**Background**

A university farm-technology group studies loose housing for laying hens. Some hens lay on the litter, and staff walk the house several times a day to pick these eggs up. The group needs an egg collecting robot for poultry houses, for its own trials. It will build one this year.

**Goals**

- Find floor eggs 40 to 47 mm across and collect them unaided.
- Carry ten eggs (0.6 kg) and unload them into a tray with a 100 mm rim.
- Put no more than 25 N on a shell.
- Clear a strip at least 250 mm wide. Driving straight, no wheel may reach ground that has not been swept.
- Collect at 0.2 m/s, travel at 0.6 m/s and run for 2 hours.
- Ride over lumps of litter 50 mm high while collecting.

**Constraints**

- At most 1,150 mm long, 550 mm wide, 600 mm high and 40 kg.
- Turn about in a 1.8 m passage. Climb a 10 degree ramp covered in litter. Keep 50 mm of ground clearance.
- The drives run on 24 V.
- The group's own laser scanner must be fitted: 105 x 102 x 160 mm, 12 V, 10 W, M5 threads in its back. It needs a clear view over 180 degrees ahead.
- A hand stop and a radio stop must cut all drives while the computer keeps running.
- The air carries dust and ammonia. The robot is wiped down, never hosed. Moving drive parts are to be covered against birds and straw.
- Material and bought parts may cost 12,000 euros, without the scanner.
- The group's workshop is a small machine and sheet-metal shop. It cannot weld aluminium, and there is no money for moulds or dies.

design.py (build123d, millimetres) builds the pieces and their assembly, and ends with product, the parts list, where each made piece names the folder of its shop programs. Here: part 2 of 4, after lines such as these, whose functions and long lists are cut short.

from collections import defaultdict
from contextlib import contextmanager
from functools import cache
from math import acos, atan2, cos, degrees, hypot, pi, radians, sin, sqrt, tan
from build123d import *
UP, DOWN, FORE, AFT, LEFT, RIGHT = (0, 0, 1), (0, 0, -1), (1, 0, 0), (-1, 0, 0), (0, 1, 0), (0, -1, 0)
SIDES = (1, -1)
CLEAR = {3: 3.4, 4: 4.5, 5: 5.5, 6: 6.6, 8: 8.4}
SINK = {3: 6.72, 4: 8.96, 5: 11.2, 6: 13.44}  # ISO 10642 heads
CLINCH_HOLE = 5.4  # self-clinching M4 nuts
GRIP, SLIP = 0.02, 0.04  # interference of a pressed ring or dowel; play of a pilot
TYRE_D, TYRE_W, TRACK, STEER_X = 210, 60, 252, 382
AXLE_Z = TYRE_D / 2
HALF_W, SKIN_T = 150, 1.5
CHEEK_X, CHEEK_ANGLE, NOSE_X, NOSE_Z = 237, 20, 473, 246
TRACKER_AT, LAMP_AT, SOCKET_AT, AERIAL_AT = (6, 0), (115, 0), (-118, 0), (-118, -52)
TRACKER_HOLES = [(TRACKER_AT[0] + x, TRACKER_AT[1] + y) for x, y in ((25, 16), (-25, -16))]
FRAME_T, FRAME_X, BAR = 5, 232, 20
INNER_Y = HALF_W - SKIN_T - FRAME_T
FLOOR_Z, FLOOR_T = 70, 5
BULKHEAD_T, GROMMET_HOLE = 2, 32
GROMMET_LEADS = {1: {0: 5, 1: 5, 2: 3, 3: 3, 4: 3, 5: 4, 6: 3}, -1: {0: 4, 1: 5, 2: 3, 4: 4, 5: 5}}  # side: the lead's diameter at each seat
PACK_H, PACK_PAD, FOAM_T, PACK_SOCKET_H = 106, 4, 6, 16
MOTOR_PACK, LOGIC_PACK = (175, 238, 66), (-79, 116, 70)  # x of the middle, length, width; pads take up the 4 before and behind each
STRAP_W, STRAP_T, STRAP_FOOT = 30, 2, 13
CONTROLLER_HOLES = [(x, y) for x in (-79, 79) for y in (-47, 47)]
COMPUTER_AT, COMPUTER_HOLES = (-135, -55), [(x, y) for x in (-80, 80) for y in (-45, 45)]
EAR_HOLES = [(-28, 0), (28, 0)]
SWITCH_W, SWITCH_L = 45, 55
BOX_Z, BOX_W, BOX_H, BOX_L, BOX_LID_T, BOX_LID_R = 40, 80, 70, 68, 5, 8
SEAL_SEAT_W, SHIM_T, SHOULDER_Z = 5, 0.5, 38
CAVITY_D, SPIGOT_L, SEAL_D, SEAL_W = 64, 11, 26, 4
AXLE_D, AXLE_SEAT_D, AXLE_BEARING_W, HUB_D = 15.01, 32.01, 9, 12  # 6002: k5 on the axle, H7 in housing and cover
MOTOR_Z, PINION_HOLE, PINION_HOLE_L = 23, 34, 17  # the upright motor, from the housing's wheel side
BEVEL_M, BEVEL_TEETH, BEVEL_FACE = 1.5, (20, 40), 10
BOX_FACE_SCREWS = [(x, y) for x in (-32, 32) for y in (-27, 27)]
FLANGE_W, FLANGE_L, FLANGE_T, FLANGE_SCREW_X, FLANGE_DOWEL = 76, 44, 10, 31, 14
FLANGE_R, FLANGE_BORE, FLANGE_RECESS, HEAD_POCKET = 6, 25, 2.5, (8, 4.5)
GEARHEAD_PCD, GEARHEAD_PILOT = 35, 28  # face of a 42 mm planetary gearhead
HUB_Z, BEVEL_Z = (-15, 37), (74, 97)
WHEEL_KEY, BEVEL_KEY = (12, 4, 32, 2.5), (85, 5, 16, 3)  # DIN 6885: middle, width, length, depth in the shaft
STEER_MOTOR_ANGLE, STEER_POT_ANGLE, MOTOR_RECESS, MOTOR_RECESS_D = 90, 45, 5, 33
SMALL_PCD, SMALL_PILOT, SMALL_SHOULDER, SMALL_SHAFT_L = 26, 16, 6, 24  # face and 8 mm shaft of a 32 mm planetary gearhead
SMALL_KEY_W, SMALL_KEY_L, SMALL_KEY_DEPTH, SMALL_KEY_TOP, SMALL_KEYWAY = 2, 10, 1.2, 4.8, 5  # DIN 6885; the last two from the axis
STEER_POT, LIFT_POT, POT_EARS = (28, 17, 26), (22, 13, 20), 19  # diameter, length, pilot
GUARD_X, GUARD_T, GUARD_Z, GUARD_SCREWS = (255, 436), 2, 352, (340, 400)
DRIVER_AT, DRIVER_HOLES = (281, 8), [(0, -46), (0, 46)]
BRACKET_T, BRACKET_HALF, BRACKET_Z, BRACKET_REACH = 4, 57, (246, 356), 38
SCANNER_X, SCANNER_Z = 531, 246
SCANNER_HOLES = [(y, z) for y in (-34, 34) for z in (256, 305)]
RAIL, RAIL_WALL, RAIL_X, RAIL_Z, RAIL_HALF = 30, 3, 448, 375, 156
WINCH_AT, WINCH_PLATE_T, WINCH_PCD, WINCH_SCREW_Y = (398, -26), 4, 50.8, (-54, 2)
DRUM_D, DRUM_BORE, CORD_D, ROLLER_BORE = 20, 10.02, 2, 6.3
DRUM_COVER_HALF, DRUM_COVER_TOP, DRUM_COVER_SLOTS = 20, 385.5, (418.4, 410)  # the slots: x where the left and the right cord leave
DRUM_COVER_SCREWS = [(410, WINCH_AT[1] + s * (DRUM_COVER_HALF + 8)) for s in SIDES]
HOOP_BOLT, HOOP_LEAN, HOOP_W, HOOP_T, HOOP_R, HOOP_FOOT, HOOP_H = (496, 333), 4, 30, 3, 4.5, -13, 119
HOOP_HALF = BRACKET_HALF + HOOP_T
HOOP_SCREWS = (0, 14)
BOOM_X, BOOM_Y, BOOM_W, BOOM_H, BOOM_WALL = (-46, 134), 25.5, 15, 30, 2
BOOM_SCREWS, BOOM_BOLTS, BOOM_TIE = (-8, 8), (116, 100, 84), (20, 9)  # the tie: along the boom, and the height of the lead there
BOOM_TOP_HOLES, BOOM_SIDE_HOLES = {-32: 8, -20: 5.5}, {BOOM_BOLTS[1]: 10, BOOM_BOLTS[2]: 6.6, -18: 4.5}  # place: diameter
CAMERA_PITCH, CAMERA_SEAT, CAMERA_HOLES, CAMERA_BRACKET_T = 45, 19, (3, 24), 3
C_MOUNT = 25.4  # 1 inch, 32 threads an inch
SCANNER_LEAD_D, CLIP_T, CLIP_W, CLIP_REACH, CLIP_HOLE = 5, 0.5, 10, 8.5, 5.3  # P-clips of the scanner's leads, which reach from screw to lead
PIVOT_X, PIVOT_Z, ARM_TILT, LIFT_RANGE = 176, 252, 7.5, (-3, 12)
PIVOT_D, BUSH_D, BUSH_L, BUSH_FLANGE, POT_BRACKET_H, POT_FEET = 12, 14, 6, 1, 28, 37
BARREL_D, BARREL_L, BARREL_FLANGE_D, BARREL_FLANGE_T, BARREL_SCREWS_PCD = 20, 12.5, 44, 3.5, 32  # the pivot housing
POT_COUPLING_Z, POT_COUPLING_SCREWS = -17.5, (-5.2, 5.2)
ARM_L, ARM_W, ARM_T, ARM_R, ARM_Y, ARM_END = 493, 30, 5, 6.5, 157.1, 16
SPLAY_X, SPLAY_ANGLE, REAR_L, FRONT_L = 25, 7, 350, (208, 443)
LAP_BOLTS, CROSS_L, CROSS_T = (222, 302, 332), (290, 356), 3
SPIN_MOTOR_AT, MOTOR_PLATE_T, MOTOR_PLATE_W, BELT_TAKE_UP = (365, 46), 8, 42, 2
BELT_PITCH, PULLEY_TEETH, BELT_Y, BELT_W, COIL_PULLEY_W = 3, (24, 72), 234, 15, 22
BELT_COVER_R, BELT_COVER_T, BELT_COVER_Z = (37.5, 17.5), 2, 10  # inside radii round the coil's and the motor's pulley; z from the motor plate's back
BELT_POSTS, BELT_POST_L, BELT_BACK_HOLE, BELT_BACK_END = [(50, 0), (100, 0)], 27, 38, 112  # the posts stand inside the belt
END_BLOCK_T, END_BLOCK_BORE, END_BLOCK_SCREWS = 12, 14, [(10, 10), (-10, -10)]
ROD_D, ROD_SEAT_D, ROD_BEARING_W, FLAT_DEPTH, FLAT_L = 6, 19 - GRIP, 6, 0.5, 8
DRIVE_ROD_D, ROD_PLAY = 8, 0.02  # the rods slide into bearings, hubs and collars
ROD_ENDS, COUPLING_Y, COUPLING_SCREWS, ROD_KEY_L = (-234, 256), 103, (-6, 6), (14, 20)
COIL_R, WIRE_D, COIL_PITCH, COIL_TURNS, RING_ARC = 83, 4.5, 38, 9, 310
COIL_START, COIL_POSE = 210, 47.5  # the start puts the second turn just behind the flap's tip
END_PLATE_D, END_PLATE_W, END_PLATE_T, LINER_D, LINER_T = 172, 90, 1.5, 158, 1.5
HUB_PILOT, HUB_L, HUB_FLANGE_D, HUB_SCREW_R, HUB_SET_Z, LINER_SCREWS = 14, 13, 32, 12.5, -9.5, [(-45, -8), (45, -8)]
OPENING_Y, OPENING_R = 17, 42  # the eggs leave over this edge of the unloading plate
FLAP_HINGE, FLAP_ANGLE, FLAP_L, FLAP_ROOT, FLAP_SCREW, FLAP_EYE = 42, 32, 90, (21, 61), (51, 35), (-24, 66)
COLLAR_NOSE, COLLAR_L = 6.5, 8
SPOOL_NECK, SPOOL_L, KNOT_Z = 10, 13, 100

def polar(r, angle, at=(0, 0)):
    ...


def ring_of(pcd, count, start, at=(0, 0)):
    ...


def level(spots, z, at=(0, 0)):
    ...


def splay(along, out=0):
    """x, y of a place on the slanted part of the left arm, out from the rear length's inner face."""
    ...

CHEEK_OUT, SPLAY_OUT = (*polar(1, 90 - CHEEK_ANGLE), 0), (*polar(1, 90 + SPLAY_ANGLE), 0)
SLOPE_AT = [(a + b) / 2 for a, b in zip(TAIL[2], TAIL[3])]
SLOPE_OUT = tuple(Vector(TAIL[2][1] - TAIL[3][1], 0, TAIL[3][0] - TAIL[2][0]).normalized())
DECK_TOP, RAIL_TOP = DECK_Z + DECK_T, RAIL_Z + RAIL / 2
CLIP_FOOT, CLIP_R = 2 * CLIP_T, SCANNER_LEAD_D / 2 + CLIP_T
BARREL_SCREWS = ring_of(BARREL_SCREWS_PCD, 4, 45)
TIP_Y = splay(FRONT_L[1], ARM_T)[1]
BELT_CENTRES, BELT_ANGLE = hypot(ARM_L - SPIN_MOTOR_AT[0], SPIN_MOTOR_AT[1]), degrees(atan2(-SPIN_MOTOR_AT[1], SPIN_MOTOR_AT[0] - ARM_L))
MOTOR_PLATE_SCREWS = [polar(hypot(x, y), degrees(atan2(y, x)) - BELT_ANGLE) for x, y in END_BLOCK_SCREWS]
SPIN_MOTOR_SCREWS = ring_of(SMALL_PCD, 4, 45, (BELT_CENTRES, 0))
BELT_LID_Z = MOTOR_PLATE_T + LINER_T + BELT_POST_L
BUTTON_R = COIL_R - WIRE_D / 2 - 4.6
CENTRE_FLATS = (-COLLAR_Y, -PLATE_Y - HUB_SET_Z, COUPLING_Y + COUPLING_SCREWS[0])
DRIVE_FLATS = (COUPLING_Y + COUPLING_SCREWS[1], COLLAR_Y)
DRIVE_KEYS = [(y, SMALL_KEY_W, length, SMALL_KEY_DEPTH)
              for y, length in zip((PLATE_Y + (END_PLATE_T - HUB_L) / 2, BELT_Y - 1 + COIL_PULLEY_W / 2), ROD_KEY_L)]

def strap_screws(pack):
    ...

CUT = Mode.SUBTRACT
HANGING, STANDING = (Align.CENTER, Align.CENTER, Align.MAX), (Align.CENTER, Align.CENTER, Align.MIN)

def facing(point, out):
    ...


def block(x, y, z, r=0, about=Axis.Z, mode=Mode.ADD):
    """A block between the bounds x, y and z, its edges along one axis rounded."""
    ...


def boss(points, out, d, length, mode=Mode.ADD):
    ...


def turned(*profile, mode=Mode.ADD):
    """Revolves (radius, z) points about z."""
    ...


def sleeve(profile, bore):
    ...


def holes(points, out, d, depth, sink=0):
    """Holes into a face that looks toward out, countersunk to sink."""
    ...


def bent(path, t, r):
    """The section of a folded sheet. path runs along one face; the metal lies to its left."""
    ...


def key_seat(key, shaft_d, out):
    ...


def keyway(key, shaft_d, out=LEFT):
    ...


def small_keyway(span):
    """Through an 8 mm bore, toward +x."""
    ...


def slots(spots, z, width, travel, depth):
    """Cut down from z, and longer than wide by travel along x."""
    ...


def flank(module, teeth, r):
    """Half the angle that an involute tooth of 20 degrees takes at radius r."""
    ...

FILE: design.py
@cache
def make_drum_cover():
    """Stands on the gear guard. The rail shuts its front, and a cord leaves through each side."""
    (x, y), t, half = WINCH_AT, SKIN_T, DRUM_COVER_HALF
    front, back, foot_x = RAIL_X - RAIL / 2 - 2, x - half, DRUM_COVER_SCREWS[0][0]
    with BuildPart() as p:
        walls = bent([(front, y + half), (back, y + half), (back, y - half), (front, y - half)], t, 4)
        extrude(Plane.XY.offset(GUARD_Z) * walls, DRUM_COVER_TOP - GUARD_Z, dir=UP)
        for s, cord_x in zip(SIDES, DRUM_COVER_SLOTS):
            face = y + s * half
            wall = sorted((face - s * 2, face + s))
            block((cord_x - 5, cord_x + 5), wall, (370, DRUM_COVER_TOP), mode=CUT)
            block((foot_x - 8, foot_x + 8), wall, (GUARD_Z, GUARD_Z + 5), mode=CUT)  # frees the foot for its bend
            foot = [(face + s * 14, GUARD_Z), (face - s * t, GUARD_Z), (face - s * t, GUARD_Z + 8)]
            extrude(Plane.YZ.offset(foot_x - 6) * bent(foot[::-s], t, 2), 12, dir=FORE)
        holes(level(DRUM_COVER_SCREWS, GUARD_Z + t), UP, CLEAR[4], t)
    return p.part


@cache
def make_hoop():
    half = HOOP_HALF
    with BuildPart() as p:
        extrude(Plane.YZ * bent([(half, HOOP_FOOT), (half, HOOP_H), (-half, HOOP_H), (-half, HOOP_FOOT)], HOOP_T, HOOP_R), HOOP_W / 2, both=True)
        holes([(0, half, h) for h in HOOP_SCREWS], LEFT, CLEAR[4] + 0.3, 2 * half)
        holes([(x, BOOM_Y, HOOP_H) for x in BOOM_SCREWS], UP, CLEAR[4], HOOP_T)
    return p.part


@cache
def make_camera_boom():
    w, h = BOOM_W / 2, BOOM_H / 2
    with BuildPart() as p:
        block(BOOM_X, (-w, w), (-h, h))
        block(BOOM_X, (BOOM_WALL - w, w - BOOM_WALL), (BOOM_WALL - h, h - BOOM_WALL), mode=CUT)
        holes([(x, 0, h) for x in BOOM_SCREWS], UP, 8, BOOM_WALL)
        holes([(x, 0, -h) for x in BOOM_SCREWS], DOWN, CLEAR[4], BOOM_WALL)
        holes([(x, w, 0) for x in BOOM_BOLTS], LEFT, CLEAR[4], BOOM_W)
        for x, d in BOOM_TOP_HOLES.items():
            holes([(x, 0, h)], UP, d, BOOM_WALL)
        for x, d in BOOM_SIDE_HOLES.items():
            holes([(x, w, 0)], LEFT, d, BOOM_WALL)
    return p.part


@cache
def make_camera_bracket():
    """About its bolt; x is the way the camera looks."""
    side = BOOM_Y - BOOM_W / 2
    with BuildPart() as p:
        extrude(Plane.YZ.offset(-10) * bent([(side, -10), (side, CAMERA_SEAT), (-14, CAMERA_SEAT)], CAMERA_BRACKET_T, 3.8), 42, dir=FORE)
        fillet(p.edges().filter_by(Axis.Y).group_by(Axis.Z)[0], 5)
        holes([(0, side, 0)], LEFT, CLEAR[4], CAMERA_BRACKET_T)
        holes([(x, 0, CAMERA_SEAT) for x in CAMERA_HOLES], UP, CLEAR[3], CAMERA_BRACKET_T)
    return p.part


# ---------------------------------------------------------------- collector

PIVOT_SHOULDER, PIVOT_HEAD = ARM_Y - INNER_Y, -BARREL_FLANGE_T - BUSH_FLANGE - 0.1
PIVOT_SEAT, PIVOT_FLATS = PIVOT_SHOULDER + ARM_T - 0.5, 16
PIVOT_SPIGOT = [(ROD_D / 2 - 0.5, -15), (ROD_D / 2 - 0.01, -14.5), (ROD_D / 2 - 0.01, PIVOT_HEAD - 4), (8.5, PIVOT_HEAD - 4), (9, PIVOT_HEAD - 3.5)]
PIVOT_PROFILE = [(9, PIVOT_HEAD), (PIVOT_D / 2 - 0.03, PIVOT_HEAD), (PIVOT_D / 2 - 0.03, PIVOT_SHOULDER), (3.99, PIVOT_SHOULDER),
                 (3.99, PIVOT_SEAT), (3, PIVOT_SEAT), (3, PIVOT_SEAT + 2.5), (4, PIVOT_SEAT + 2.5),
                 (4, PIVOT_SEAT + 13), (3.2, PIVOT_SEAT + 14)]  # head, journal, arm seat, relief, M8
BARREL_PROFILE = [(BARREL_FLANGE_D / 2, -BARREL_FLANGE_T), (BARREL_FLANGE_D / 2, 0), ((BARREL_D - SLIP) / 2, 0), ((BARREL_D - SLIP) / 2, BARREL_L - 0.5),
                  (BARREL_D / 2 - 0.5, BARREL_L)]


@cache
def make_pivot_shaft():
    """z runs outward from the side frame's inner face. The spigot takes the potentiometer's coupling."""
    with BuildPart() as p:
        turned((0, PIVOT_SPIGOT[0][1]), *PIVOT_SPIGOT, *PIVOT_PROFILE, (0, PIVOT_PROFILE[-1][1]))
        for s in SIDES:
            block((-9, 9), sorted((s * PIVOT_FLATS / 2, s * 10)), (PIVOT_SPIGOT[0][1], PIVOT_HEAD), mode=CUT)  # a spanner holds it against the nut
    return p.part


@cache
def make_pivot_housing():  # a flanged bush in each end takes the arm's tilt and thrust
    with BuildPart() as p:
        sleeve(BARREL_PROFILE, BUSH_D)
        for z, out in ((BARREL_L, UP), (-BARREL_FLANGE_T, DOWN)):
            holes([(0, 0, z)], out, BUSH_D, 1, BUSH_D + 0.6)
        holes(level(BARREL_SCREWS, -BARREL_FLANGE_T), DOWN, CLEAR[4], BARREL_FLANGE_T, SINK[4])
    return p.part


@cache
def make_pot_bracket():
    t, half, toe = SKIN_T, 26, POT_FEET + 6
    top = POT_BRACKET_H - t
    with BuildPart() as p:
        extrude(Plane.XZ * bent([(-toe, 0), (-half, 0), (-half, top), (half, top), (half, 0), (toe, 0)], t, 1.5), 17, both=True)
        holes([(0, 0, POT_BRACKET_H)], UP, LIFT_POT[2] + 0.3, t)
        holes([(s * POT_EARS, 0, POT_BRACKET_H) for s in SIDES], UP, CLEAR[4], t)
        holes([(s * POT_FEET, 0, t) for s in SIDES], UP, CLEAR[4], t)
    return p.part


@cache
def make_rear_arm():
    with BuildPart() as p:
        extrude(bent([(-ARM_END, ARM_Y), splay(0), splay(REAR_L)], ARM_T, ARM_R), ARM_W / 2, both=True)
        fillet(p.edges().filter_by(Axis.Y).group_by(Axis.X)[0], 4)
        holes([(0, ARM_Y, 0)], RIGHT, 8.1, ARM_T)
        holes([(*splay(b, ARM_T), 0) for b in LAP_BOLTS], SPLAY_OUT, CLEAR[5], ARM_T)
    return p.part


@cache
def make_front_arm():
    with BuildPart() as p:
        extrude(bent([splay(FRONT_L[0], ARM_T), splay(FRONT_L[1], ARM_T), (ARM_L + ARM_END, TIP_Y)], ARM_T, ARM_R), ARM_W / 2, both=True)
        fillet(p.edges().filter_by(Axis.Y).group_by(Axis.X)[-1], 2)
        holes([(*splay(b, 2 * ARM_T), 0) for b in LAP_BOLTS], SPLAY_OUT, CLEAR[5], ARM_T)
        holes([(ARM_L, TIP_Y, 0)], RIGHT, 13, ARM_T)
        holes([(ARM_L + x, TIP_Y, -y) for x, y in END_BLOCK_SCREWS], RIGHT, CLEAR[4], ARM_T)
    return p.part


@cache
def make_cross_member():
    left = [splay(along) for along in CROSS_L]
    with BuildPart() as p:
        extrude(bent([*((x, -y) for x, y in left), *reversed(left)], CROSS_T, 4), ARM_W / 2, both=True)
        for s in SIDES:
            holes([(splay(b)[0], s * splay(b)[1], 0) for b in LAP_BOLTS[1:]], (SPLAY_OUT[0], s * SPLAY_OUT[1], 0), CLEAR[5], CROSS_T)
    return p.part


SPOOL_PROFILE = [(9, 0), (9, 2), (SPOOL_NECK / 2, 2), (SPOOL_NECK / 2, SPOOL_L - 5), (9, SPOOL_L - 1), (9, SPOOL_L)]


@cache
def make_cord_spool():  # on the first lap bolt, inside the arm; the lift cord takes a round turn on it
    with BuildPart() as p:
        sleeve(SPOOL_PROFILE, CLEAR[5])
    return p.part


@cache
def make_spin_motor_plate():  # flat and thick, so that the belt's pull closes in it and bends neither arm nor rod
    """x runs from the coil's axis to the motor's; z = 0 lies on the arm's tip."""
    motor = [(BELT_CENTRES, 0)]
    with BuildPart() as p:
        with BuildSketch():
            with Locations((BELT_CENTRES / 2, 0)):
                SlotCenterToCenter(BELT_CENTRES, MOTOR_PLATE_W)
        extrude(amount=MOTOR_PLATE_T)
        holes([(0, 0, 0)], DOWN, ROD_SEAT_D, ROD_BEARING_W, ROD_SEAT_D + 0.6)  # seat of the rod's second 698, N7
        holes([(0, 0, 0)], DOWN, END_BLOCK_BORE, MOTOR_PLATE_T)
        holes(level(MOTOR_PLATE_SCREWS, 0), DOWN, CLEAR[4], MOTOR_PLATE_T)
        slots(motor, MOTOR_RECESS, MOTOR_RECESS_D, BELT_TAKE_UP, MOTOR_RECESS)  # the motor slides to tension the belt
        slots(motor, MOTOR_PLATE_T, SMALL_PILOT + 0.2, BELT_TAKE_UP, MOTOR_PLATE_T)
        slots(SPIN_MOTOR_SCREWS, MOTOR_PLATE_T, CLEAR[3], BELT_TAKE_UP, MOTOR_PLATE_T)
        holes(level(BELT_POSTS, MOTOR_PLATE_T), UP, 4, MOTOR_PLATE_T)
    return p.part


@cache
def make_belt_back():
    """Closes what the motor plate leaves open behind the belt, and ends short of the motor's bolts, for the spanner."""
    with BuildPart() as p:
        with BuildSketch():
            add(band(*BELT_COVER_R, BELT_CENTRES, BELT_COVER_T, True))
            Circle(BELT_BACK_HOLE / 2, mode=CUT)
            with Locations((BELT_BACK_END, 0)):
                Rectangle(100, 100, align=(Align.MIN, Align.CENTER), mode=CUT)
        extrude(amount=LINER_T)
        holes(level(BELT_POSTS, LINER_T), UP, CLEAR[4], LINER_T)
    return p.part


@cache
def make_belt_cover():
    """In the axes of the motor plate."""
    with BuildPart() as p:
        extrude(Plane.XY.offset(BELT_COVER_Z) * band(*BELT_COVER_R, BELT_CENTRES, BELT_COVER_T), BELT_LID_Z - BELT_COVER_Z, dir=UP)
        extrude(Plane.XY.offset(BELT_LID_Z) * band(*BELT_COVER_R, BELT_CENTRES, BELT_COVER_T, True), BELT_COVER_T, dir=UP)
        holes(level(BELT_POSTS, BELT_LID_Z + BELT_COVER_T), UP, CLEAR[4], BELT_COVER_T)
    return p.part


@cache
def make_end_block():
    """Hangs from z = 0, the arm's inner face."""
    with BuildPart() as p:
        Box(2 * ARM_END, ARM_W, END_BLOCK_T, align=HANGING)
        holes([(0, 0, 0)], UP, ROD_SEAT_D, ROD_BEARING_W, ROD_SEAT_D + 0.6)  # seat of a 626 or 698, N7
        holes([(0, 0, 0)], UP, END_BLOCK_BORE, END_BLOCK_T)
        holes(level(END_BLOCK_SCREWS, 0), UP, 4, END_BLOCK_T)
    return p.part


def rod_profile(d, z0, z1):
    r = (d - ROD_PLAY) / 2
    return [(r - 0.4, z0), (r, z0 + 0.4), (r, z1 - 0.4), (r - 0.4, z1)]


def flatted_rod(d, span, flats, keys=()):
    with BuildPart() as p:
        turned((0, span[0]), *rod_profile(d, *span), (0, span[1]))
        for z in flats:
            block((d / 2 - FLAT_DEPTH, d), (-d, d), (z - FLAT_L / 2, z + FLAT_L / 2), mode=CUT)
        for key in keys:
            keyway(key, d, FORE)
    return p.part


CENTRE_ROD = (ROD_D, (ROD_ENDS[0], COUPLING_Y - 0.5), CENTRE_FLATS)
DRIVE_ROD = (DRIVE_ROD_D, (COUPLING_Y + 0.5, ROD_ENDS[1]), DRIVE_FLATS, DRIVE_KEYS)


@cache
def make_centre_rod():
    return flatted_rod(*CENTRE_ROD)


@cache
def make_drive_rod():
    return flatted_rod(*DRIVE_ROD)


ROD_BORE, DRIVE_BORE = ROD_D + 0.02, DRIVE_ROD_D + 0.02
COUPLING_PROFILE = [(7.5, -12), (8, -11.5), (8, 11.5), (7.5, 12)]
HUB_PROFILE = [(8.5, -HUB_L), (9, 0.5 - HUB_L), (9, -3), (HUB_FLANGE_D / 2, -3), (HUB_FLANGE_D / 2, 0), (HUB_PILOT / 2, 0), (HUB_PILOT / 2, END_PLATE_T)]
BUTTON_PROFILE = [(7.5, -WIRE_D - 3), (8, -WIRE_D - 2.5), (8, -WIRE_D), (4.5, -WIRE_D), (4.5, -0.3)]


@cache
def make_rod_coupling():
    end = COUPLING_PROFILE[-1][1]
    with BuildPart() as p:
        sleeve(COUPLING_PROFILE, ROD_BORE)
        holes([(0, 0, end)], UP, DRIVE_BORE, end)
        holes([(8, 0, z) for z in COUPLING_SCREWS], FORE, 4, 8)
    return p.part


def collar_profile(bore):
    """Its nose touches the bearing's inner ring only."""
    half, nose = COLLAR_L / 2, round(bore) / 2 + 1.5
    return [(8.5, -half), (9, 0.5 - half), (9, half), (nose, half), (nose, half + COLLAR_NOSE)]


def collar(bore):
    with BuildPart() as p:
        sleeve(collar_profile(bore), bore)
        holes([(9, 0, 0)], FORE, 4, 9)
    return p.part


@cache
def make_rod_collar():
    return collar(ROD_BORE)


@cache
def make_drive_collar():
    return collar(DRIVE_BORE)


def hub(bore):
    with BuildPart() as p:
        sleeve(HUB_PROFILE, bore)
        holes([(9, 0, HUB_SET_Z)], FORE, 4, 9)
        holes([(0, s * HUB_SCREW_R, 0) for s in SIDES], UP, 3, 3)
    return p.part


@cache
def make_coil_hub():
    return hub(ROD_BORE)


@cache
def make_drive_hub():
    with BuildPart() as p:
        add(hub(DRIVE_BORE))
        small_keyway((-HUB_L, END_PLATE_T))
    return p.part


@cache
def make_wire_button():  # its lip clamps the coil's end ring on the plate
    with BuildPart() as p:
        sleeve(BUTTON_PROFILE, 4)
    return p.part


def end_plate(hub_angle, opening):
    with BuildPart() as p:
        with BuildSketch() as s:
            Circle(END_PLATE_D / 2)
            Rectangle(END_PLATE_D, END_PLATE_W, mode=Mode.INTERSECT)
            if opening:
                with Locations((0, OPENING_Y)):  # open toward the flap's tip
                    Circle(OPENING_R, align=(Align.CENTER, Align.MIN), mode=CUT)
                    Rectangle(END_PLATE_D, END_PLATE_D, align=(Align.MAX, Align.MIN), mode=CUT)
            fillet(s.vertices().filter_by(lambda v: abs(v.X) > 1 and abs(v.Y) > 1), 8)
        extrude(amount=END_PLATE_T)
        holes([(0, 0, 0)], DOWN, HUB_PILOT + 0.2, END_PLATE_T)
        holes(level(ring_of(2 * HUB_SCREW_R, 2, hub_angle) + LINER_SCREWS + [FLAP_SCREW] * opening, 0), DOWN, CLEAR[3], END_PLATE_T)
        holes(level(ring_of(2 * BUTTON_R, 2, 0), 0), DOWN, CLEAR[4], END_PLATE_T)
    return p.part


@cache
def make_drive_end_plate():
    return end_plate(90, False)


@cache
def make_unloading_end_plate():
    return end_plate(0, True)


def liner_outline():
    with BuildSketch() as s:
        Circle(LINER_D / 2)
        Rectangle(116, LINER_D, mode=Mode.INTERSECT)
        fillet(s.vertices().filter_by(lambda v: abs(v.X) < LINER_D / 2 - 1), 15)
        Circle(HUB_FLANGE_D / 2 + 1, mode=CUT)
        with Locations(*LINER_SCREWS):
            Circle(CLEAR[3] / 2, mode=CUT)
    return s.sketch


@cache
def make_end_liner():
    with BuildPart() as p:
        extrude(liner_outline(), -LINER_T)
    return p.part


FLAP_BEND_R = 6
FLAP_LEAD = (FLAP_BEND_R + LINER_T) * tan(radians(FLAP_ANGLE / 2))
FLAP = Location((FLAP_HINGE - FLAP_LEAD, 0, 0), (0, -FLAP_ANGLE, 0))


@cache
def make_unloading_flap():
    """A liner whose upper lobe is slit free and bent into the coil. Turned backward, it scoops the eggs out through a throat of about 60."""
    (inner, outer), root, knee = FLAP_ROOT, -FLAP_LEAD - 2, (FLAP.position.X, 0)
    with BuildPart() as p:
        with BuildSketch():
            add(liner_outline())
            with Locations((FLAP_HINGE + 3, OPENING_Y)):
                Rectangle(LINER_D, LINER_D, align=(Align.MAX, Align.MIN), mode=CUT)
            Rectangle(HUB_FLANGE_D + 2, OPENING_Y, align=(Align.CENTER, Align.MIN), mode=CUT)
            with Locations(FLAP_SCREW):
                Circle(CLEAR[3] / 2, mode=CUT)
        extrude(amount=-LINER_T)
        section = bent([(FLAP_HINGE + 3, 0), knee, polar(-root, 180 + FLAP_ANGLE, knee)], LINER_T, FLAP_BEND_R)
        extrude(Plane.XZ.offset(-inner) * section, outer - inner, dir=LEFT)
        with BuildSketch(Plane(FLAP)):
            with BuildLine():
                Polyline((root, outer), (root, inner), (6 - FLAP_L, inner))
                ThreePointArc((6 - FLAP_L, inner), (-FLAP_L, 34), (3 - FLAP_L, 50))
                ThreePointArc((3 - FLAP_L, 50), (-48, 76), (root, outer))
            make_face()
            with Locations(FLAP_EYE):
                Circle(CORD_D / 2 + 0.5, mode=CUT)  # for its tie
        extrude(amount=-LINER_T)
    return p.part


@cache
def make_coil():
    """Left-handed, with a flat ring at each end. The gap between turns is less than an egg."""
    half = COIL_PITCH * COIL_TURNS / 2
    spot = lambda angle, z: (*polar(COIL_R, angle), z)
    angles = [RING_ARC * k / 20 for k in range(20)]
    path = [spot(RING_ARC - a, -half) for a in angles]
    path += [spot(-15 * k, min(max(COIL_PITCH * k / 24, 0.2), 2 * half - 0.2) - half) for k in range(24 * COIL_TURNS + 1)]  # eased out of each ring
    path += [spot(a - RING_ARC, half) for a in reversed(angles)]
    with BuildPart() as p:
        with BuildLine() as wire:
            Spline(*path)
        with BuildSketch(Plane(wire.line @ 0, z_dir=wire.line % 0)):
            Circle(WIRE_D / 2)
        sweep(is_frenet=True)
    return p.part


# ---------------------------------------------------------------- standard parts

CAP_HEAD = {4: (7, 4, 3), 5: (8.5, 5, 4), 6: (10, 6, 5)}  # across, high, key
BUTTON_HEAD = {3: (5.7, 1.65, 2), 4: (7.6, 2.2, 2.5), 5: (9.5, 2.75, 3), 6: (10.5, 3.3, 4)}
LOCK_NUT = {3: (5.5, 2.4, 4), 4: (7, 3.2, 5), 5: (8, 4.7, 6.2), 8: (13, 6.8, 9.2), 10: (16, 8.4, 11.4)}  # flats, hexagon, height
BEARINGS = {"6002": (15, 20.4, 32, 9), "6004": (20, 27, 42, 12), "626": (6, 10.2, 19, 6), "698": (8, 11.5, 19, 6)}  # bore, inner ring, outside, width


def hexagon(flats, z, height, mode=Mode.ADD):
    with BuildSketch(Plane.XY.offset(z)) as s:
        RegularPolygon(flats / 2, 6, major_radius=False)
    extrude(s.sketch, height, mode=mode)


def shank(d, length):
    return (0, -length), (0.39 * d, -length), (d / 2, 0.12 * d - length)


@cache
def cap_screw(d, length):
    across, high, key = CAP_HEAD[d]
    with BuildPart() as p:
        turned(*shank(d, length), (d / 2, 0), (across / 2, 0), (across / 2, 0.9 * high), (0.45 * across, high), (0, high))
        hexagon(key, high, -0.55 * high, CUT)
    return p.part


@cache
def button_screw(d, length):
    across, high, key = BUTTON_HEAD[d]
    with BuildPart() as p:
        with BuildSketch(Plane.XZ):
            with BuildLine():
                Polyline((0.21 * across, high), (0, high), *shank(d, length), (d / 2, 0), (across / 2, 0), (across / 2, 0.15 * high))
                RadiusArc((0.21 * across, high), (across / 2, 0.15 * high), 0.55 * across)
            make_face()
        revolve(axis=Axis.Z)
        hexagon(key, high, -0.6 * high, CUT)
    return p.part


@cache
def sunk_screw(d, length):
    with BuildPart() as p:
        turned(*shank(d, length), (d / 2, (d - SINK[d]) / 2), (SINK[d] / 2, 0), (0, 0))
        hexagon(BUTTON_HEAD[d][2], 0, -0.44 * d, CUT)
    return p.part


@cache
def make_hex_bolt_m3x8():
    with BuildPart() as p:
        turned(*shank(3, 8), (1.5, 0), (0, 0))
        hexagon(5.5, 0, 2)
    return p.part


@cache
def set_screw(d, length):
    with BuildPart() as p:
        turned(*shank(d, length), (d / 2, 0), (0, 0))
        hexagon(d / 2, 0, -0.39 * length, CUT)
    return p.part


@cache
def lock_nut(d):
    flats, body, height = LOCK_NUT[d]
    with BuildPart() as p:
        hexagon(flats, 0, body)
        turned((0, body), (0.47 * flats, body), (0.4 * flats, height), (0, height))
        holes([(0, 0, 0)], DOWN, d, height)
    return p.part


@cache
def ring(bore, outside, width):
    with BuildPart() as p:
        sleeve([(outside / 2, 0), (outside / 2, width)], bore)
    return p.part


def inner_ring(name):
    bore, inner, _, width = BEARINGS[name]
    return ring(bore, inner, width)


@cache
def outer_ring(name):
    _, inner, outside, width = BEARINGS[name]
    with BuildPart() as p:
        turned((inner / 2 + 0.05, 0.3), (outside / 2 - 3, 0.3), (outside / 2 - 3, 0), (outside / 2, 0), (outside / 2, width),
               (outside / 2 - 3, width), (outside / 2 - 3, width - 0.3), (inner / 2 + 0.05, width - 0.3))
    return p.part


@cache
def make_clinch_nut_m4():
    with BuildPart() as p:
        sleeve([(CLINCH_HOLE / 2, -0.9), (CLINCH_HOLE / 2, 0), (3.95, 0), (3.95, 2)], 4)
    return p.part


@cache
def dowel(d, length):
    with BuildPart() as p:
        turned((0, 0), (0.4 * d, 0), (d / 2, 0.1 * d), (d / 2, length - 0.1 * d), (0.4 * d, length), (0, length))
    return p.part


@cache
def parallel_key(width, length):
    with BuildPart() as p:
        with BuildSketch():
            SlotOverall(length, width)
        extrude(amount=width)
    return p.part


@cache
def make_shaft_seal():  # lip and rim at their free sizes
    with BuildPart() as p:
        turned((7.25, 3), (9, 0), (SEAL_D / 2 + 0.15, 0), (SEAL_D / 2 + 0.15, SEAL_W), (11.5, SEAL_W), (11.5, 1.5), (9.6, 1.5), (9.2, 3.8), (7.25, 3.8))
    return p.part


@cache
def make_pivot_bush():
    with BuildPart() as p:
        sleeve([(10, -BUSH_FLANGE), (10, 0), ((BUSH_D + SLIP) / 2, 0), ((BUSH_D + SLIP) / 2, BUSH_L)], PIVOT_D + 0.03)
    return p.part


@cache
def make_pot_coupling():  # two hubs and the sliding disc between them, drawn as one
    with BuildPart() as p:
        sleeve([(6.5, -8), (6.5, -2), (6, -2), (6, 2), (6.5, 2), (6.5, 8)], ROD_BORE)
        holes([(6.5, 0, z) for z in POT_COUPLING_SCREWS], FORE, 3, 6.5)
    return p.part


def grommet_seat(side, seat):
    """Seat 0 is the middle; 1 to 6 lie round it, from the outside over the top."""
    y, z = polar(9 if seat else 0, 60 * seat - 60)
    return side * y, z


@cache
def grommet(side):  # it grips each lead; the slits that let the leads in are left out
    r = GROMMET_HOLE / 2
    with BuildPart() as p:
        turned((0, -3), (r + 1.5, -3), (r + 1.5, 0), (r, 0), (r, BULKHEAD_T), (r + 3, BULKHEAD_T), (r + 3, BULKHEAD_T + 3), (0, BULKHEAD_T + 3))
        for seat, d in GROMMET_LEADS[side].items():
            holes([(*grommet_seat(side, seat), -3)], DOWN, d, BULKHEAD_T + 6)
    return p.part


def band(small, large, centres, t, filled=False):
    """The section of a belt, tie or cover round two circles, the second on +x."""
    with BuildSketch() as s:
        for grow, mode in ((t, Mode.ADD), (0, CUT))[:1 if filled else 2]:
            a, b = small + grow, large + grow
            touch = 90 + degrees(atan2(b - a, sqrt(centres ** 2 - (b - a) ** 2)))
            with BuildLine():
                ThreePointArc(polar(a, touch), (-a, 0), polar(a, -touch))
                ThreePointArc(polar(b, touch, (centres, 0)), (centres + b, 0), polar(b, -touch, (centres, 0)))
                for side in SIDES:
                    Line(polar(a, side * touch), polar(b, side * touch, (centres, 0)))
            make_face(mode=mode)
    return s.sketch


@cache
def make_motor_tie():
    """Round the front wheel's motor and its two leads."""
    with BuildPart() as p:
        extrude(band(20, 7, 20, 1), 2, both=True)
    return p.part


@cache
def cable_tie(t, lead_z):
    """Round a bar of that thickness and the lead behind it."""
    with BuildPart() as p:
        with BuildSketch(Plane.XZ):
            for grow, mode in ((1, Mode.ADD), (0, CUT)):
                h, back = ARM_W / 2 + grow, -t - 5.2 - grow
                Polygon((grow, -h), (grow, h), (-t - grow, h), (back, lead_z + 2.5), (back, lead_z - 2.5), (-t - grow, -h), align=None, mode=mode)
        extrude(amount=2, both=True)
    return p.part


@cache
def make_cable_clip():  # keeps a scanner lead out of the front wheel's way
    """Its doubled foot lies on z = 0, under a screw at the origin; the lead runs along y."""
    with BuildPart() as p:
        with BuildSketch(Plane.XZ):
            with Locations((-CLIP_W / 2, 0)):
                Rectangle(CLIP_W / 2 + CLIP_REACH, CLIP_FOOT, align=Align.MIN)
            with Locations((CLIP_REACH, CLIP_R)):
                Circle(CLIP_R)
                Circle(SCANNER_LEAD_D / 2, mode=CUT)
        extrude(amount=CLIP_W / 2, both=True)
        holes([(0, 0, CLIP_FOOT)], UP, CLIP_HOLE, CLIP_FOOT)
    return p.part


# ---------------------------------------------------------------- bought drive parts

@cache
def make_tyre():  # drawn solid, without its tube and air
    r, w = TYRE_D / 2, TYRE_W / 2
    with BuildPart() as p:
        with BuildSketch(Plane.XZ):
            with BuildLine():
                Polyline((58, -22), (52, -22), (52, 22), (58, 22))
                for s in SIDES:
                    ThreePointArc((58, s * 22), (78, s * w), (r - 9, s * 23))
                ThreePointArc((r - 9, 23), (r, 0), (r - 9, -23))
            make_face()
        revolve(axis=Axis.Z)
        with BuildPart(mode=Mode.PRIVATE) as groove:
            with BuildSketch(Plane.XZ):
                Polygon((r - 4, 3), (r + 1, 3), (r + 1, w), (r - 18, w), (r - 9, 18), align=None)
            extrude(amount=3, both=True)
        add([Rot(0, 0, 18 * k + 9 * flip) * Rot(180 * flip, 0, 0) * groove.part for k in range(20) for flip in (0, 1)], mode=CUT)
    return p.part


@cache
def make_rim():
    with BuildPart() as p:
        turned((HUB_D / 2, HUB_Z[0]), (13, HUB_Z[0]), (15, -6), (38, -6), (48, -22), (50, -24), (58, -24), (58, -22), (52, -22), (52, 22), (58, 22),
               (58, 24), (50, 24), (48, 22), (38, 2), (13, 2), (13, HUB_Z[1]), (HUB_D / 2, HUB_Z[1]))
        boss(level(ring_of(56, 4, 45), -6), DOWN, 10, 4)  # bolts of the split rim
        boss([(42, 0, -10)], (-0.5, 0, -0.87), 6, 14)  # valve
        block((-2, 2), (0, HUB_D / 2 + 1.8), HUB_Z, mode=CUT)
    return p.part


def bevel_gear(teeth, mate, bore, key_w, key_top, hub, first_gap):
    """Straight teeth; the apex is the origin and the body lies below it. hub: its outline from the back cone round to the toe."""
    cone, length = atan2(teeth, mate), BEVEL_M * hypot(teeth, mate) / 2
    toe = 1 - BEVEL_FACE / length
    spot = lambda f, h: (f * (length * sin(cone) + h * cos(cone)), f * (h * sin(cone) - length * cos(cone)))
    virtual = teeth / cos(cone)
    pitch_r = BEVEL_M * virtual / 2

    def gap(f):
        def edge(h, side):
            half = pi / virtual - flank(BEVEL_M, virtual, pitch_r + h)
            r, z = spot(f, (pitch_r + h) * cos(half) - pitch_r)
            return r, side * f * (pitch_r + h) * sin(half), z
        heights = (-1.25 * BEVEL_M, 0, 1.15 * BEVEL_M)
        return Wire([*(Edge.make_three_point_arc(*(edge(h, s) for h in heights)) for s in SIDES),
                     *(Edge.make_line(edge(h, 1), edge(h, -1)) for h in heights[::2])])

    with BuildPart() as p:
        turned(spot(toe, -1.6 * BEVEL_M), spot(toe, BEVEL_M), spot(1, BEVEL_M), spot(1, -2.2 * BEVEL_M), *hub)
        space = Solid.make_loft([gap(toe - 0.04), gap(1.04)], ruled=True)
        add([Rot(0, 0, first_gap + 360 * k / teeth) * space for k in range(teeth)], mode=CUT)
        holes([(0, 0, 0)], UP, bore, 50)
        block((-key_w / 2, key_w / 2), (0, key_top), (-50, 0), mode=CUT)
    return p.part


@cache
def make_bevel_pinion():
    return bevel_gear(*BEVEL_TEETH, 12, 4, 7.8, [(11, -32), (11, -41), (0, -41), (0, -21.5), (8.5, -21.5)], 9)


@cache
def make_bevel_wheel():
    front, back = (BOX_Z + MOTOR_Z - z for z in BEVEL_Z)
    return bevel_gear(*BEVEL_TEETH[::-1], AXLE_D, 5, 9.8, [(15, -19), (15, back + 2), (10, back + 2), (10, back), (0, back), (0, front), (11, front), (11, -12)], 0)


@cache
def make_drive_gearmotor():
    with BuildPart() as p:
        turned((7.6, 2), (GEARHEAD_PILOT / 2, 2), (GEARHEAD_PILOT / 2, 0), (20.5, 0), (21, -0.5), (21, -70), (20, -70), (20, -141), (0, -141), (0, -10), (7.6, -10))
        block((19, 26), (-3.5, 3.5), (-141, -133))  # terminals
        holes(level(ring_of(GEARHEAD_PCD, 4, 45), 0), UP, 4, 10)
    return p.part


@cache
def make_drive_encoder():
    with BuildPart() as p:
        block((-15, 26), (-15, 15), (-160, -141), 6)
    return p.part


@cache
def make_drive_shaft():
    with BuildPart() as p:
        turned((0, -9.5), (7.5, -9.5), (7.5, 4), (6, 4), (6, 23.3), (0, 23.3))
        block((-2, 2), (5, 7.5), (6, 22))  # its key
        holes([(0, 0, 23.3)], UP, 5, 12)
    return p.part


@cache
def make_small_gearmotor():
    with BuildPart() as p:
        turned((5.1, 1.5), (SMALL_PILOT / 2, 1.5), (SMALL_PILOT / 2, 0), (15.5, 0), (16, -0.5), (16, -42), (15.4, -42), (15.4, -44), (16, -44),
               (16, -112), (14, -116), (0, -116), (0, -8), (5.1, -8))
        holes(level(ring_of(SMALL_PCD, 4, 45), 0), UP, 3, 7)
    return p.part


@cache
def make_small_shaft():
    r = (DRIVE_ROD_D - ROD_PLAY / 2) / 2
    with BuildPart() as p:
        turned((0, -7.5), (5, -7.5), (5, SMALL_SHOULDER), (r, SMALL_SHOULDER), (r, SMALL_SHAFT_L - 0.4), (r - 0.4, SMALL_SHAFT_L), (0, SMALL_SHAFT_L))
        block((0, SMALL_KEY_TOP), (-SMALL_KEY_W / 2, SMALL_KEY_W / 2), (SMALL_SHOULDER, SMALL_SHOULDER + SMALL_KEY_L))  # its key
    return p.part


@cache
def flatted_shaft(d, below, length, flat):
    """The output of a gearmotor or potentiometer, its flat toward +x."""
    with BuildPart() as p:
        turned((0, -below), (d / 2, -below), (d / 2, length - 0.4), (d / 2 - 0.4, length), (0, length))
        block((d / 2 - flat, d), (-d, d), (3, length), mode=CUT)
    return p.part


@cache
def potentiometer(d, length, pilot):
    with BuildPart() as p:
        turned((3.05, 1.5), (pilot / 2, 1.5), (pilot / 2, 0), (d / 2, 0), (d / 2, 1 - length), (d / 2 - 1, -length), (0, -length), (0, -8), (3.05, -8))
        with BuildSketch():
            SlotOverall(2 * POT_EARS + 10, 10)
            Circle(pilot / 2, mode=CUT)
        extrude(amount=-3)
        holes([(s * POT_EARS, 0, 0) for s in SIDES], UP, CLEAR[4], 3)
    return p.part


@cache
def make_winch_gearmotor():
    """Stands on its three feet; the worm and the motor lie to the left and point aft."""
    feet = level(ring_of(WINCH_PCD, 3, 180), 0)
    with BuildPart() as p:
        turned((0, 18), (5.1, 18), (5.1, -3), (10, -3), (10, 4), (36, 4), (39, 8), (39, 24), (40, 24), (40, 26), (34, 27), (0, 27))
        boss(feet, UP, 12, 5)
        boss(level(ring_of(80, 5, 0), 10), UP, 8, 16)  # lugs of the lid
        boss(level(ring_of(80, 5, 0), 26), UP, 5, 1.5)
        block((-50, 18), (18, 43), (5, 29), 5, Axis.X)
        boss([(-48, 30, 17)], AFT, 50, 7)
        boss([(-55, 30, 17)], AFT, 44, 62)
        boss([(-117, 30, 17)], AFT, 18, 9)
        holes(feet, DOWN, 6, 12)
    return p.part


def pulley_d(teeth):
    return BELT_PITCH * teeth / pi - 0.76


def pulley(teeth, width, set_z):
    """Teeth from z = 0 up, HTD 3M. A set screw, reached between two teeth, bears on the key."""
    with BuildSketch() as s:
        Circle(pulley_d(teeth) / 2)
        with PolarLocations(pulley_d(teeth) / 2 - 0.3, teeth):
            Circle(0.9, mode=CUT)
    extrude(s.sketch, width)
    holes([(0, 0, 0)], DOWN, DRIVE_ROD_D, width)
    small_keyway((0, width))
    holes([(pulley_d(teeth) / 2, 0, set_z)], FORE, 4, pulley_d(teeth) / 2)


PULLEY_SET_Z = (SMALL_KEY_L / 2, COIL_PULLEY_W / 2)


@cache
def make_motor_pulley():
    with BuildPart() as p:
        pulley(PULLEY_TEETH[0], BELT_W + 4, PULLEY_SET_Z[0])
        for z in (0, BELT_W + 3):
            sleeve([(13, z), (13, z + 1)], 16)  # the flanges keep the belt on
    return p.part


@cache
def make_coil_pulley():
    with BuildPart() as p:
        pulley(PULLEY_TEETH[1], COIL_PULLEY_W, PULLEY_SET_Z[1])
    return p.part


@cache
def make_belt():
    """420-3M-15, from the motor's pulley along +x."""  # drawn without its teeth
    with BuildPart() as p:
        extrude(band(*(pulley_d(n) / 2 for n in PULLEY_TEETH), BELT_CENTRES, 1.5), BELT_W, dir=UP)
    return p.part


# ---------------------------------------------------------------- bought sensors and electrics

SCANNER_BACK = NOSE_X + BRACKET_T - SCANNER_X
SCANNER_PLUGS = [(-26, -24), (-26, 24)]


def scanner_body(z0, z1):
    with BuildSketch(Plane.XY.offset(z0)) as s:
        Circle(51)
        Rectangle(-SCANNER_BACK, 102, align=(Align.MAX, Align.CENTER))
        fillet(s.vertices().group_by(Axis.X)[0], 6)
    extrude(s.sketch, z1 - z0)


@cache
def make_scanner_housing():
    with BuildPart() as p:
        scanner_body(17, 80)
        scanner_body(81, 104)
        block((SCANNER_BACK + 1, 0), (-45, 45), (80, 81))
        boss([(0, 0, 80)], UP, 100, 1)
        block((49, 52), (-6, 6), (81, 104), mode=CUT)  # slot of the window's sensor
        block((48, 52), (-17, 17), (47, 79), 6, Axis.X, CUT)  # display
        boss([(48, y, z) for y, z in ((-11, 72), (0, 72), (11, 72), (-11, 60), (11, 60))], FORE, 6, 1)
        block((48, 49), (-4, 4), (53, 65))
        for s in SIDES:
            holes([(SCANNER_BACK + 10, s * 51, z) for z in (26, 72)], (0, s, 0), 7, 1.5)  # spare mounting points
            x, y = polar(50, s * 72)
            boss([(x, y, 83)], UP, 8, 13, CUT)  # the screws that hold the top on
            boss([(*polar(48, s * 72), 83)], UP, 4.5, 3)
        holes([(SCANNER_BACK, y, z - SCANNER_Z) for y, z in SCANNER_HOLES[1::2]], AFT, 5, 10)
    return p.part


@cache
def make_scanner_hood():
    with BuildPart() as p:
        turned((0, 104), (50, 104), (50, 108), (46, 111), (35, 112), (44, 137), (48, 137), (48, 152), (45, 157), (40, 159), (30, 159), (29, 160), (0, 160))
        with PolarLocations(48, 18):
            with Locations((0, 0, 145)):
                Box(3, 11, 10, mode=CUT)  # ribs of the hood
    return p.part

@cache
def make_scanner_base():
    with BuildPart() as p:
        scanner_body(0, 17)
        boss(level([*SCANNER_PLUGS, (-26, -8), (-26, 8)], 0), DOWN, 12, 8)  # M12 sockets
        holes([(SCANNER_BACK, y, z - SCANNER_Z) for y, z in SCANNER_HOLES[::2]], AFT, 5, 10)
    return p.part


@cache
def make_m12_plug():
    with BuildPart() as p:
        turned((6, -6), (7.5, -6), (7.5, 8), (6.5, 8), (7, 22), (4, 32), (0, 32), (0, 0), (6, 0))
    return p.part


@cache
def make_camera():
    """On the bracket's seat, looking along +x."""
    with BuildPart() as p:
        block((-8, 35), (-14.5, 14.5), (0, 29), 2, Axis.X)
        holes([(x, 0, 0) for x in CAMERA_HOLES], DOWN, 3, 5)
        holes([(35, 0, 14.5)], FORE, C_MOUNT, 5)
    return p.part


@cache
def make_camera_plug():
    with BuildPart() as p:
        block((-38, -8), (-11, 11), (9, 20), 3, Axis.X)
        boss([(-38, 0, 14.5)], AFT, 9, 8)
        boss([(-38, s * 8, 14.5) for s in SIDES], AFT, 4, 12)  # thumb screws
    return p.part


@cache
def make_lens():
    with BuildPart() as p:
        turned((0, -4), (C_MOUNT / 2, -4), (C_MOUNT / 2, 0), (14, 0), (14, 5), (17, 5), (17, 15), (16, 15), (16, 17), (18, 17), (18, 33), (17, 33), (17, 35), (18, 35), (18, 50), (17, 50),
               (17, 54), (19, 56), (26, 64), (26, 76), (24, 76), (23, 71), (0, 73))
        boss([(0, -17, z) for z in (25, 43)], RIGHT, 4, 6)  # locks of iris and focus
        with PolarLocations(18, 24, 7.5):
            with Locations((0, 0, 42)):
                Box(1, 1.6, 12, mode=CUT)
    return p.part


def rail_clip():
    half = RAIL / 2
    block((-half + 3, half + 3), (-13, 13), (-half - 6, half + 3), 2, Axis.Y)
    block((-half, half), (-13, 13), (-half, half), mode=CUT)


@cache
def make_wide_webcam():
    with BuildPart() as p:
        rail_clip()
        with BuildSketch(Plane.YZ.offset(RAIL / 2 + 3)):
            with Locations((0, 8)):
                SlotOverall(72, 28)
        extrude(amount=20)
        fillet(p.faces().sort_by(Axis.X)[-1].edges(), 5)
        holes([(RAIL / 2 + 23, -18, 8)], FORE, 12, 2)
    return p.part


@cache
def make_square_webcam():
    with BuildPart() as p:
        rail_clip()
        block((-12, RAIL / 2 + 3), (-14, 14), (RAIL / 2 + 2, 38), 8, Axis.X)
        block((RAIL / 2 + 3, 35), (-22, 22), (7, 42), 11, Axis.X)
        fillet(p.faces().sort_by(Axis.X)[-1].edges(), 3)
        block((34, 35), (-16, 16), (14, 34), 6, Axis.X, CUT)
        holes([(34, 0, 24)], FORE, 8, 1.5)
    return p.part


@cache
def make_tracker():
    with BuildPart() as p:
        block((-28.5, 28.5), (-21, 21), (0, 6), 3)
        block((-20, 20), (-21, 21), (6, 24), 4)
        chamfer(p.faces().sort_by(Axis.Z)[-1].edges(), 2)
        block((-27, 27), (-11, 11), (6, 20), 2)
        boss([(-27, 0, 13)], AFT, 10, 16)
        for s in SIDES:
            block((26, 27), (s * 5 - 1, s * 5 + 1), (6, 12), mode=CUT)  # slots of its clip
        holes(level(TRACKER_HOLES, 6, [-v for v in TRACKER_AT]), UP, 3, 6)
    return p.part


def panel_device(depth, *head):
    """A device for a 22.5 hole: its M22 x 1 barrel goes down through the panel, whose face is z = 0."""
    with BuildPart() as p:
        turned((0, -depth), (10, -depth), (10, -12), (11, -12), (11, 0), *head, (0, head[-1][1]))
    return p.part


@cache
def make_status_lamp():
    return panel_device(18, (16, 0), (16, 4), (16.5, 4), (18.5, 34), (17, 36))


@cache
def make_lid_socket():
    return panel_device(18, (14, 0), (14, 8), (10, 12), (7, 12), (7, 26), (4, 38))


@cache
def make_aerial():
    return panel_device(16, (14, 0), (14, 6), (11, 11), (6, 13))


@cache
def make_stop_button():
    return panel_device(34, (15, 0), (15, 8), (10, 8), (10, 16), (20, 18), (20, 25), (14, 30))


@cache
def make_start_button():
    return panel_device(34, (15, 0), (15, 9), (12, 9), (12, 7))


@cache
def make_main_switch():
    """Goes in from behind the panel, whose face is z = 0; its terminals lie on the two faces across y."""
    half = SWITCH_W / 2
    with BuildPart() as p:
        block((-half, half), (-half, half), (-SKIN_T - SWITCH_L, -SKIN_T), 3)
        boss([(0, 0, -SKIN_T)], UP, 22, SKIN_T + 8)
        block((-4, 4), (-10, 10), (8, 30), 3)  # handle
    return p.part


@cache
def make_charge_socket():
    return panel_device(26, (15, 0), (15, 4), (13, 10))


@cache
def make_panel_nut():
    with BuildPart() as p:
        hexagon(26, 0, 4)
        holes([(0, 0, 0)], DOWN, 22, 4)
    return p.part


def pack(length, width):
    with BuildPart() as p:
        block((-width / 2, width / 2), (-length / 2, length / 2), (0, PACK_H), 4)
        block((-width / 2 + 1, -STRAP_W / 2 - 2), (-20, 20), (PACK_H, PACK_H + PACK_SOCKET_H), 2)  # keyed sockets
    return p.part


@cache
def make_motor_pack():
    return pack(*MOTOR_PACK[1:])


@cache
def make_logic_pack():
    return pack(*LOGIC_PACK[1:])


def cased_unit(base, case, height, spots):
    """A case on a base plate of 3 mm with holes for M4."""
    block((-base[0] / 2, base[0] / 2), (-base[1] / 2, base[1] / 2), (0, 3), 4)
    block((-case[0] / 2, case[0] / 2), (-case[1] / 2, case[1] / 2), (3, height), 3)
    holes(level(spots, 3), UP, CLEAR[4], 3)


@cache
def make_motor_controller():
    with BuildPart() as p:
        cased_unit((171, 107), (146, 100), 12, CONTROLLER_HOLES)
        for y in range(-40, 41, 10):
            block((-45, 40), (y - 1, y + 1), (12, 26))  # heat sink
        block((-72, -54), (-45, 45), (12, 22), 2)  # supply, signal and rear motor terminals
        block((48, 66), (-45, 45), (12, 22), 2)  # front motor terminals
    return p.part


@cache
def make_computer():
    with BuildPart() as p:
        cased_unit((170, 125), (148, 125), 40, COMPUTER_HOLES)
        for y in range(-56, 57, 8):
            block((-70, 40), (y - 1, y + 1), (40, 50))
        block((48, 70), (-58, 58), (40, 43), 2)  # USB, Ethernet and supply sockets
    return p.part


@cache
def make_contactor():
    with BuildPart() as p:
        cased_unit((66, 38), (42, 38), 34, EAR_HOLES)
        boss([(s * 10, 0, 34) for s in SIDES], UP, 16, 6)  # shrouded studs
    return p.part


@cache
def make_fuse_block():
    with BuildPart() as p:
        cased_unit((66, 44), (44, 44), 22, EAR_HOLES)
        for y in (-15, -5, 5, 15):
            block((-10, 9), (y - 2.5, y + 2.5), (22, 30), 1)  # blade fuses
    return p.part


@cache
def make_stop_receiver():
    with BuildPart() as p:
        cased_unit((66, 36), (44, 36), 20, EAR_HOLES)
    return p.part


@cache
def make_precharge_unit():
    with BuildPart() as p:
        cased_unit((66, 36), (44, 36), 16, EAR_HOLES)
        block((-19, 19), (-3, 7), (16, 20), 1)  # terminals
    return p.part


@cache
def make_collector_controller():
    with BuildPart() as p:
        cased_unit((50, 102), (50, 80), 26, DRIVER_HOLES)
        chamfer(p.faces().sort_by(Axis.Z)[-1].edges(), 2)
        holes([(8, 28, 26)], UP, 7, 1)  # lamp
    return p.part


# ---------------------------------------------------------------- places, in the order of assembly

places, bodies, joins, order = defaultdict(list), defaultdict(list, chassis=[]), [], [[]]


def toward(at, way=UP):
    """A direction of the axes at, in the robot's."""
    return [round(v, 5) for v in Vector(*(at * Pos(*way)).position) - at.position]


def put_unit(parts, way, travel=60, **how):
    """One step of the assembly: (piece, place, body) for each copy in it. Gives the copies' names."""
    names = []
    for piece, at, body in parts:
        places[piece].append(at)
        names.append(f"{piece}-{len(places[piece])}")
        bodies[body].append(names[-1])
    order[-1].append({"put": names, **(how or {"from": list(way), "travel": travel})})
    return names


def put(piece, at, body="chassis", way=None, travel=60, **how):
    return put_unit([(piece, at, body)], way or toward(at), travel, **how)[0]


def fasten(piece, points, out, body="chassis", at=Location(), travel=30):
    """Screws, nuts or washers on a face that looks toward out; points and out are in the axes at."""
    return put_unit([(piece, at * facing(p, out), body) for p in points], toward(at, out), travel)


@contextmanager
def group(name, way, travel=100, **how):
    order.append([])
    yield
    steps = order.pop()
    order[-1] += [{"group": name, "steps": steps}, {"put": ["@" + name], **(how or {"from": list(way), "travel": travel})}]


def put_bearing(name, at, fixed, turning, way):
    """Gives its outer and its inner ring."""
    return put_unit([(f"Bearing {name} outer ring", at, fixed), (f"Bearing {name} inner ring", at, turning)], way, 100)


def put_key(key, at, shaft_d, body, out=LEFT, **how):
    return put(f"Key {key[1]}x{key[2]}", at * key_seat(key, shaft_d, out).location, body, travel=20, **how)


def put_clinched(piece, at, way, points, out, travel=60):
    """A sheet with self-clinching nuts, pressed in beforehand from its face that looks toward out."""
    with group(f"{piece} {len(places[piece]) + 1}", way, travel):
        sheet = put(piece, at)
        joins.extend([nut, sheet, "press"] for nut in fasten("Clinch nut M4", points, out, at=at, travel=10))
    return sheet


def put_clipped(screw, point, out, reach, travel=30):
    """A screw with a cable clip under its head; the clip's loop lies toward reach."""
    at = Plane(point, reach, out).location
    put("Cable clip", at, travel=travel)
    put(screw, at * Pos(0, 0, CLIP_FOOT), travel=travel)


def put_device(piece, at):
    put(piece, at)
    put("Panel nut", at * Pos(0, 0, -SKIN_T) * Rot(180, 0, 0), travel=40)


WHEELS = {"left wheel": Plane((0, TRACK / 2, AXLE_Z), FORE, RIGHT).location,
          "right wheel": Plane((0, -TRACK / 2, AXLE_Z), AFT, LEFT).location,
          "front wheel": Plane((STEER_X, 0, AXLE_Z), FORE, RIGHT).location}
FLANGE = Plane((0, BOX_H / 2, BOX_Z + MOTOR_Z), FORE, LEFT).location
ARMS = Location((PIVOT_X, 0, PIVOT_Z), (0, ARM_TILT, 0))
COIL = ARMS * Pos(ARM_L, 0, 0) * Rot(-90, 0, 0) * Rot(0, 0, COIL_POSE)
HOOP = Location((HOOP_BOLT[0], 0, HOOP_BOLT[1]), (0, -HOOP_LEAN, 0))
TIP = Pos(ARM_L, TIP_Y, 0) * Rot(-90, 0, 0)
MOTOR_PLATE = ARMS * TIP * Pos(0, 0, ARM_T) * Rot(0, 0, BELT_ANGLE)
SPIN_MOTOR = MOTOR_PLATE * Pos(BELT_CENTRES, 0, MOTOR_RECESS)
PIVOTS = {s: Plane((PIVOT_X, s * INNER_Y, PIVOT_Z), UP, (0, s, 0)).location for s in SIDES}
BOOM = HOOP * Pos(0, BOOM_Y, HOOP_H + BOOM_H / 2)
CAMERA = HOOP * Pos(BOOM_BOLTS[0], 0, HOOP_H + BOOM_H / 2) * Rot(0, CAMERA_PITCH + HOOP_LEAN, 0)
WINCH = Pos(*WINCH_AT, RAIL_TOP + WINCH_PLATE_T)
FLIP = Rot(180, 0, 0)


def on_slope(y):
    return Plane((SLOPE_AT[0], y, SLOPE_AT[1]), LEFT, SLOPE_OUT).location


def wheel_unit(wheel, body, way):
    at, rotor = WHEELS[wheel], wheel + " motor"
    inward, outward = toward(at), toward(at, DOWN)
    with group(wheel + " unit", way, 200):
        housing = put("Wheel housing", at * Pos(0, 0, BOX_Z), body)
        with group(wheel + " axle", inward, 150):
            axle = put("Axle", at, wheel)
            put_key(BEVEL_KEY, at, AXLE_D, wheel)
            put("Bevel wheel", at * Pos(0, 0, BOX_Z + MOTOR_Z) * Rot(0, 180, 0), wheel, inward)
            for z, side in ((BOX_Z + SEAL_SEAT_W, outward), (BEVEL_Z[1], inward)):
                joins.append([put_bearing("6002", at * Pos(0, 0, z), body, wheel, side)[1], axle, "press"])
        joins.append([put("Shaft seal", at * Pos(0, 0, BOX_Z), body, outward, 90), housing, "press"])
        with group(wheel + " cover", inward):
            put("Housing cover", at * Pos(0, 0, BOX_Z + BOX_L), body)
            put("Bearing shim", at * Pos(0, 0, BEVEL_Z[1] + AXLE_BEARING_W), body, outward)  # chosen to leave 0.05 of end float
        fasten("Sunk screw M5x16", level(BOX_FACE_SCREWS, BOX_Z + BOX_L + BOX_LID_T), UP, body, at)
        flange = at * FLANGE
        for pin in fasten("Dowel 4x16", [(s * FLANGE_SCREW_X, -FLANGE_DOWEL, -9) for s in SIDES], UP, body, flange):
            joins.append([pin, housing, "press"])
        with group(wheel + " drive", UP):
            motor = flange * Pos(0, 0, FLANGE_T) * FLIP
            case = motor * Rot(0, 0, 0 if wheel == "left wheel" else 180)  # its terminals toward its controller
            put_unit([("Drive gearmotor", case, body), ("Drive encoder", case, body), ("Drive gearmotor shaft", motor, rotor)], UP)
            put("Motor flange", flange, body, DOWN)
            fasten("Cap screw M4x12", level(ring_of(GEARHEAD_PCD, 4, 45), HEAD_POCKET[1]), DOWN, body, flange)
            put("Bevel pinion", motor * Pos(0, 0, FLANGE_T + BOX_H / 2), rotor)
            put("Wide washer M5", motor * Pos(0, 0, 23.5), rotor)
            put("Button screw M5x10", motor * Pos(0, 0, 24.7), rotor)
        fasten("Cap screw M5x20", [(s * FLANGE_SCREW_X, 0, FLANGE_T) for s in SIDES], UP, body, flange)


def road_wheel(wheel):
    at = WHEELS[wheel]
    put("Hub shim", at * Pos(0, 0, HUB_Z[1]), wheel, toward(at, DOWN), 90)
    put_key(WHEEL_KEY, at, HUB_D, wheel)
    put_unit([("Rim", at, wheel), ("Tyre", at, wheel)], toward(at, DOWN), 120)
    fasten("Washer M10", [(0, 0, HUB_Z[0])], DOWN, wheel, at)
    fasten("Lock nut M10", [(0, 0, HUB_Z[0] - 2)], DOWN, wheel, at)


def cross_bars(spots, way):
    put_unit([("Cross bar", Pos(x, 0, z), "chassis") for x, z in spots], way)


def bar_ends(spots, side):
    fasten("Sunk screw M5x16", [(x, side * (INNER_Y + FRAME_T), z) for x, z in spots], (0, side, 0))


def strapped(name, size):
    """A pack with a foam pad before and behind it, under its strap, whose pad is squeezed onto it."""
    at = Pos(size[0], 0, FLOOR_Z)
    cells = put(name, at)
    for s in SIDES:
        joins.append([put("Pack pad", at * Plane((s * size[2] / 2, 0, STRAP_W / 2), UP, (-s, 0, 0)).location, way=(s, 0, 0)), cells, "glue"])
    with group(name + " strap", UP, 120):
        strap = put_clinched(name + " strap", at, UP, level(strap_screws((0, size[1])), STRAP_T), UP)
        pad = put("Pack pad", at * Pos(0, 0, PACK_H + PACK_PAD), way=DOWN, travel=120)
    joins.append([pad, strap, "glue"])
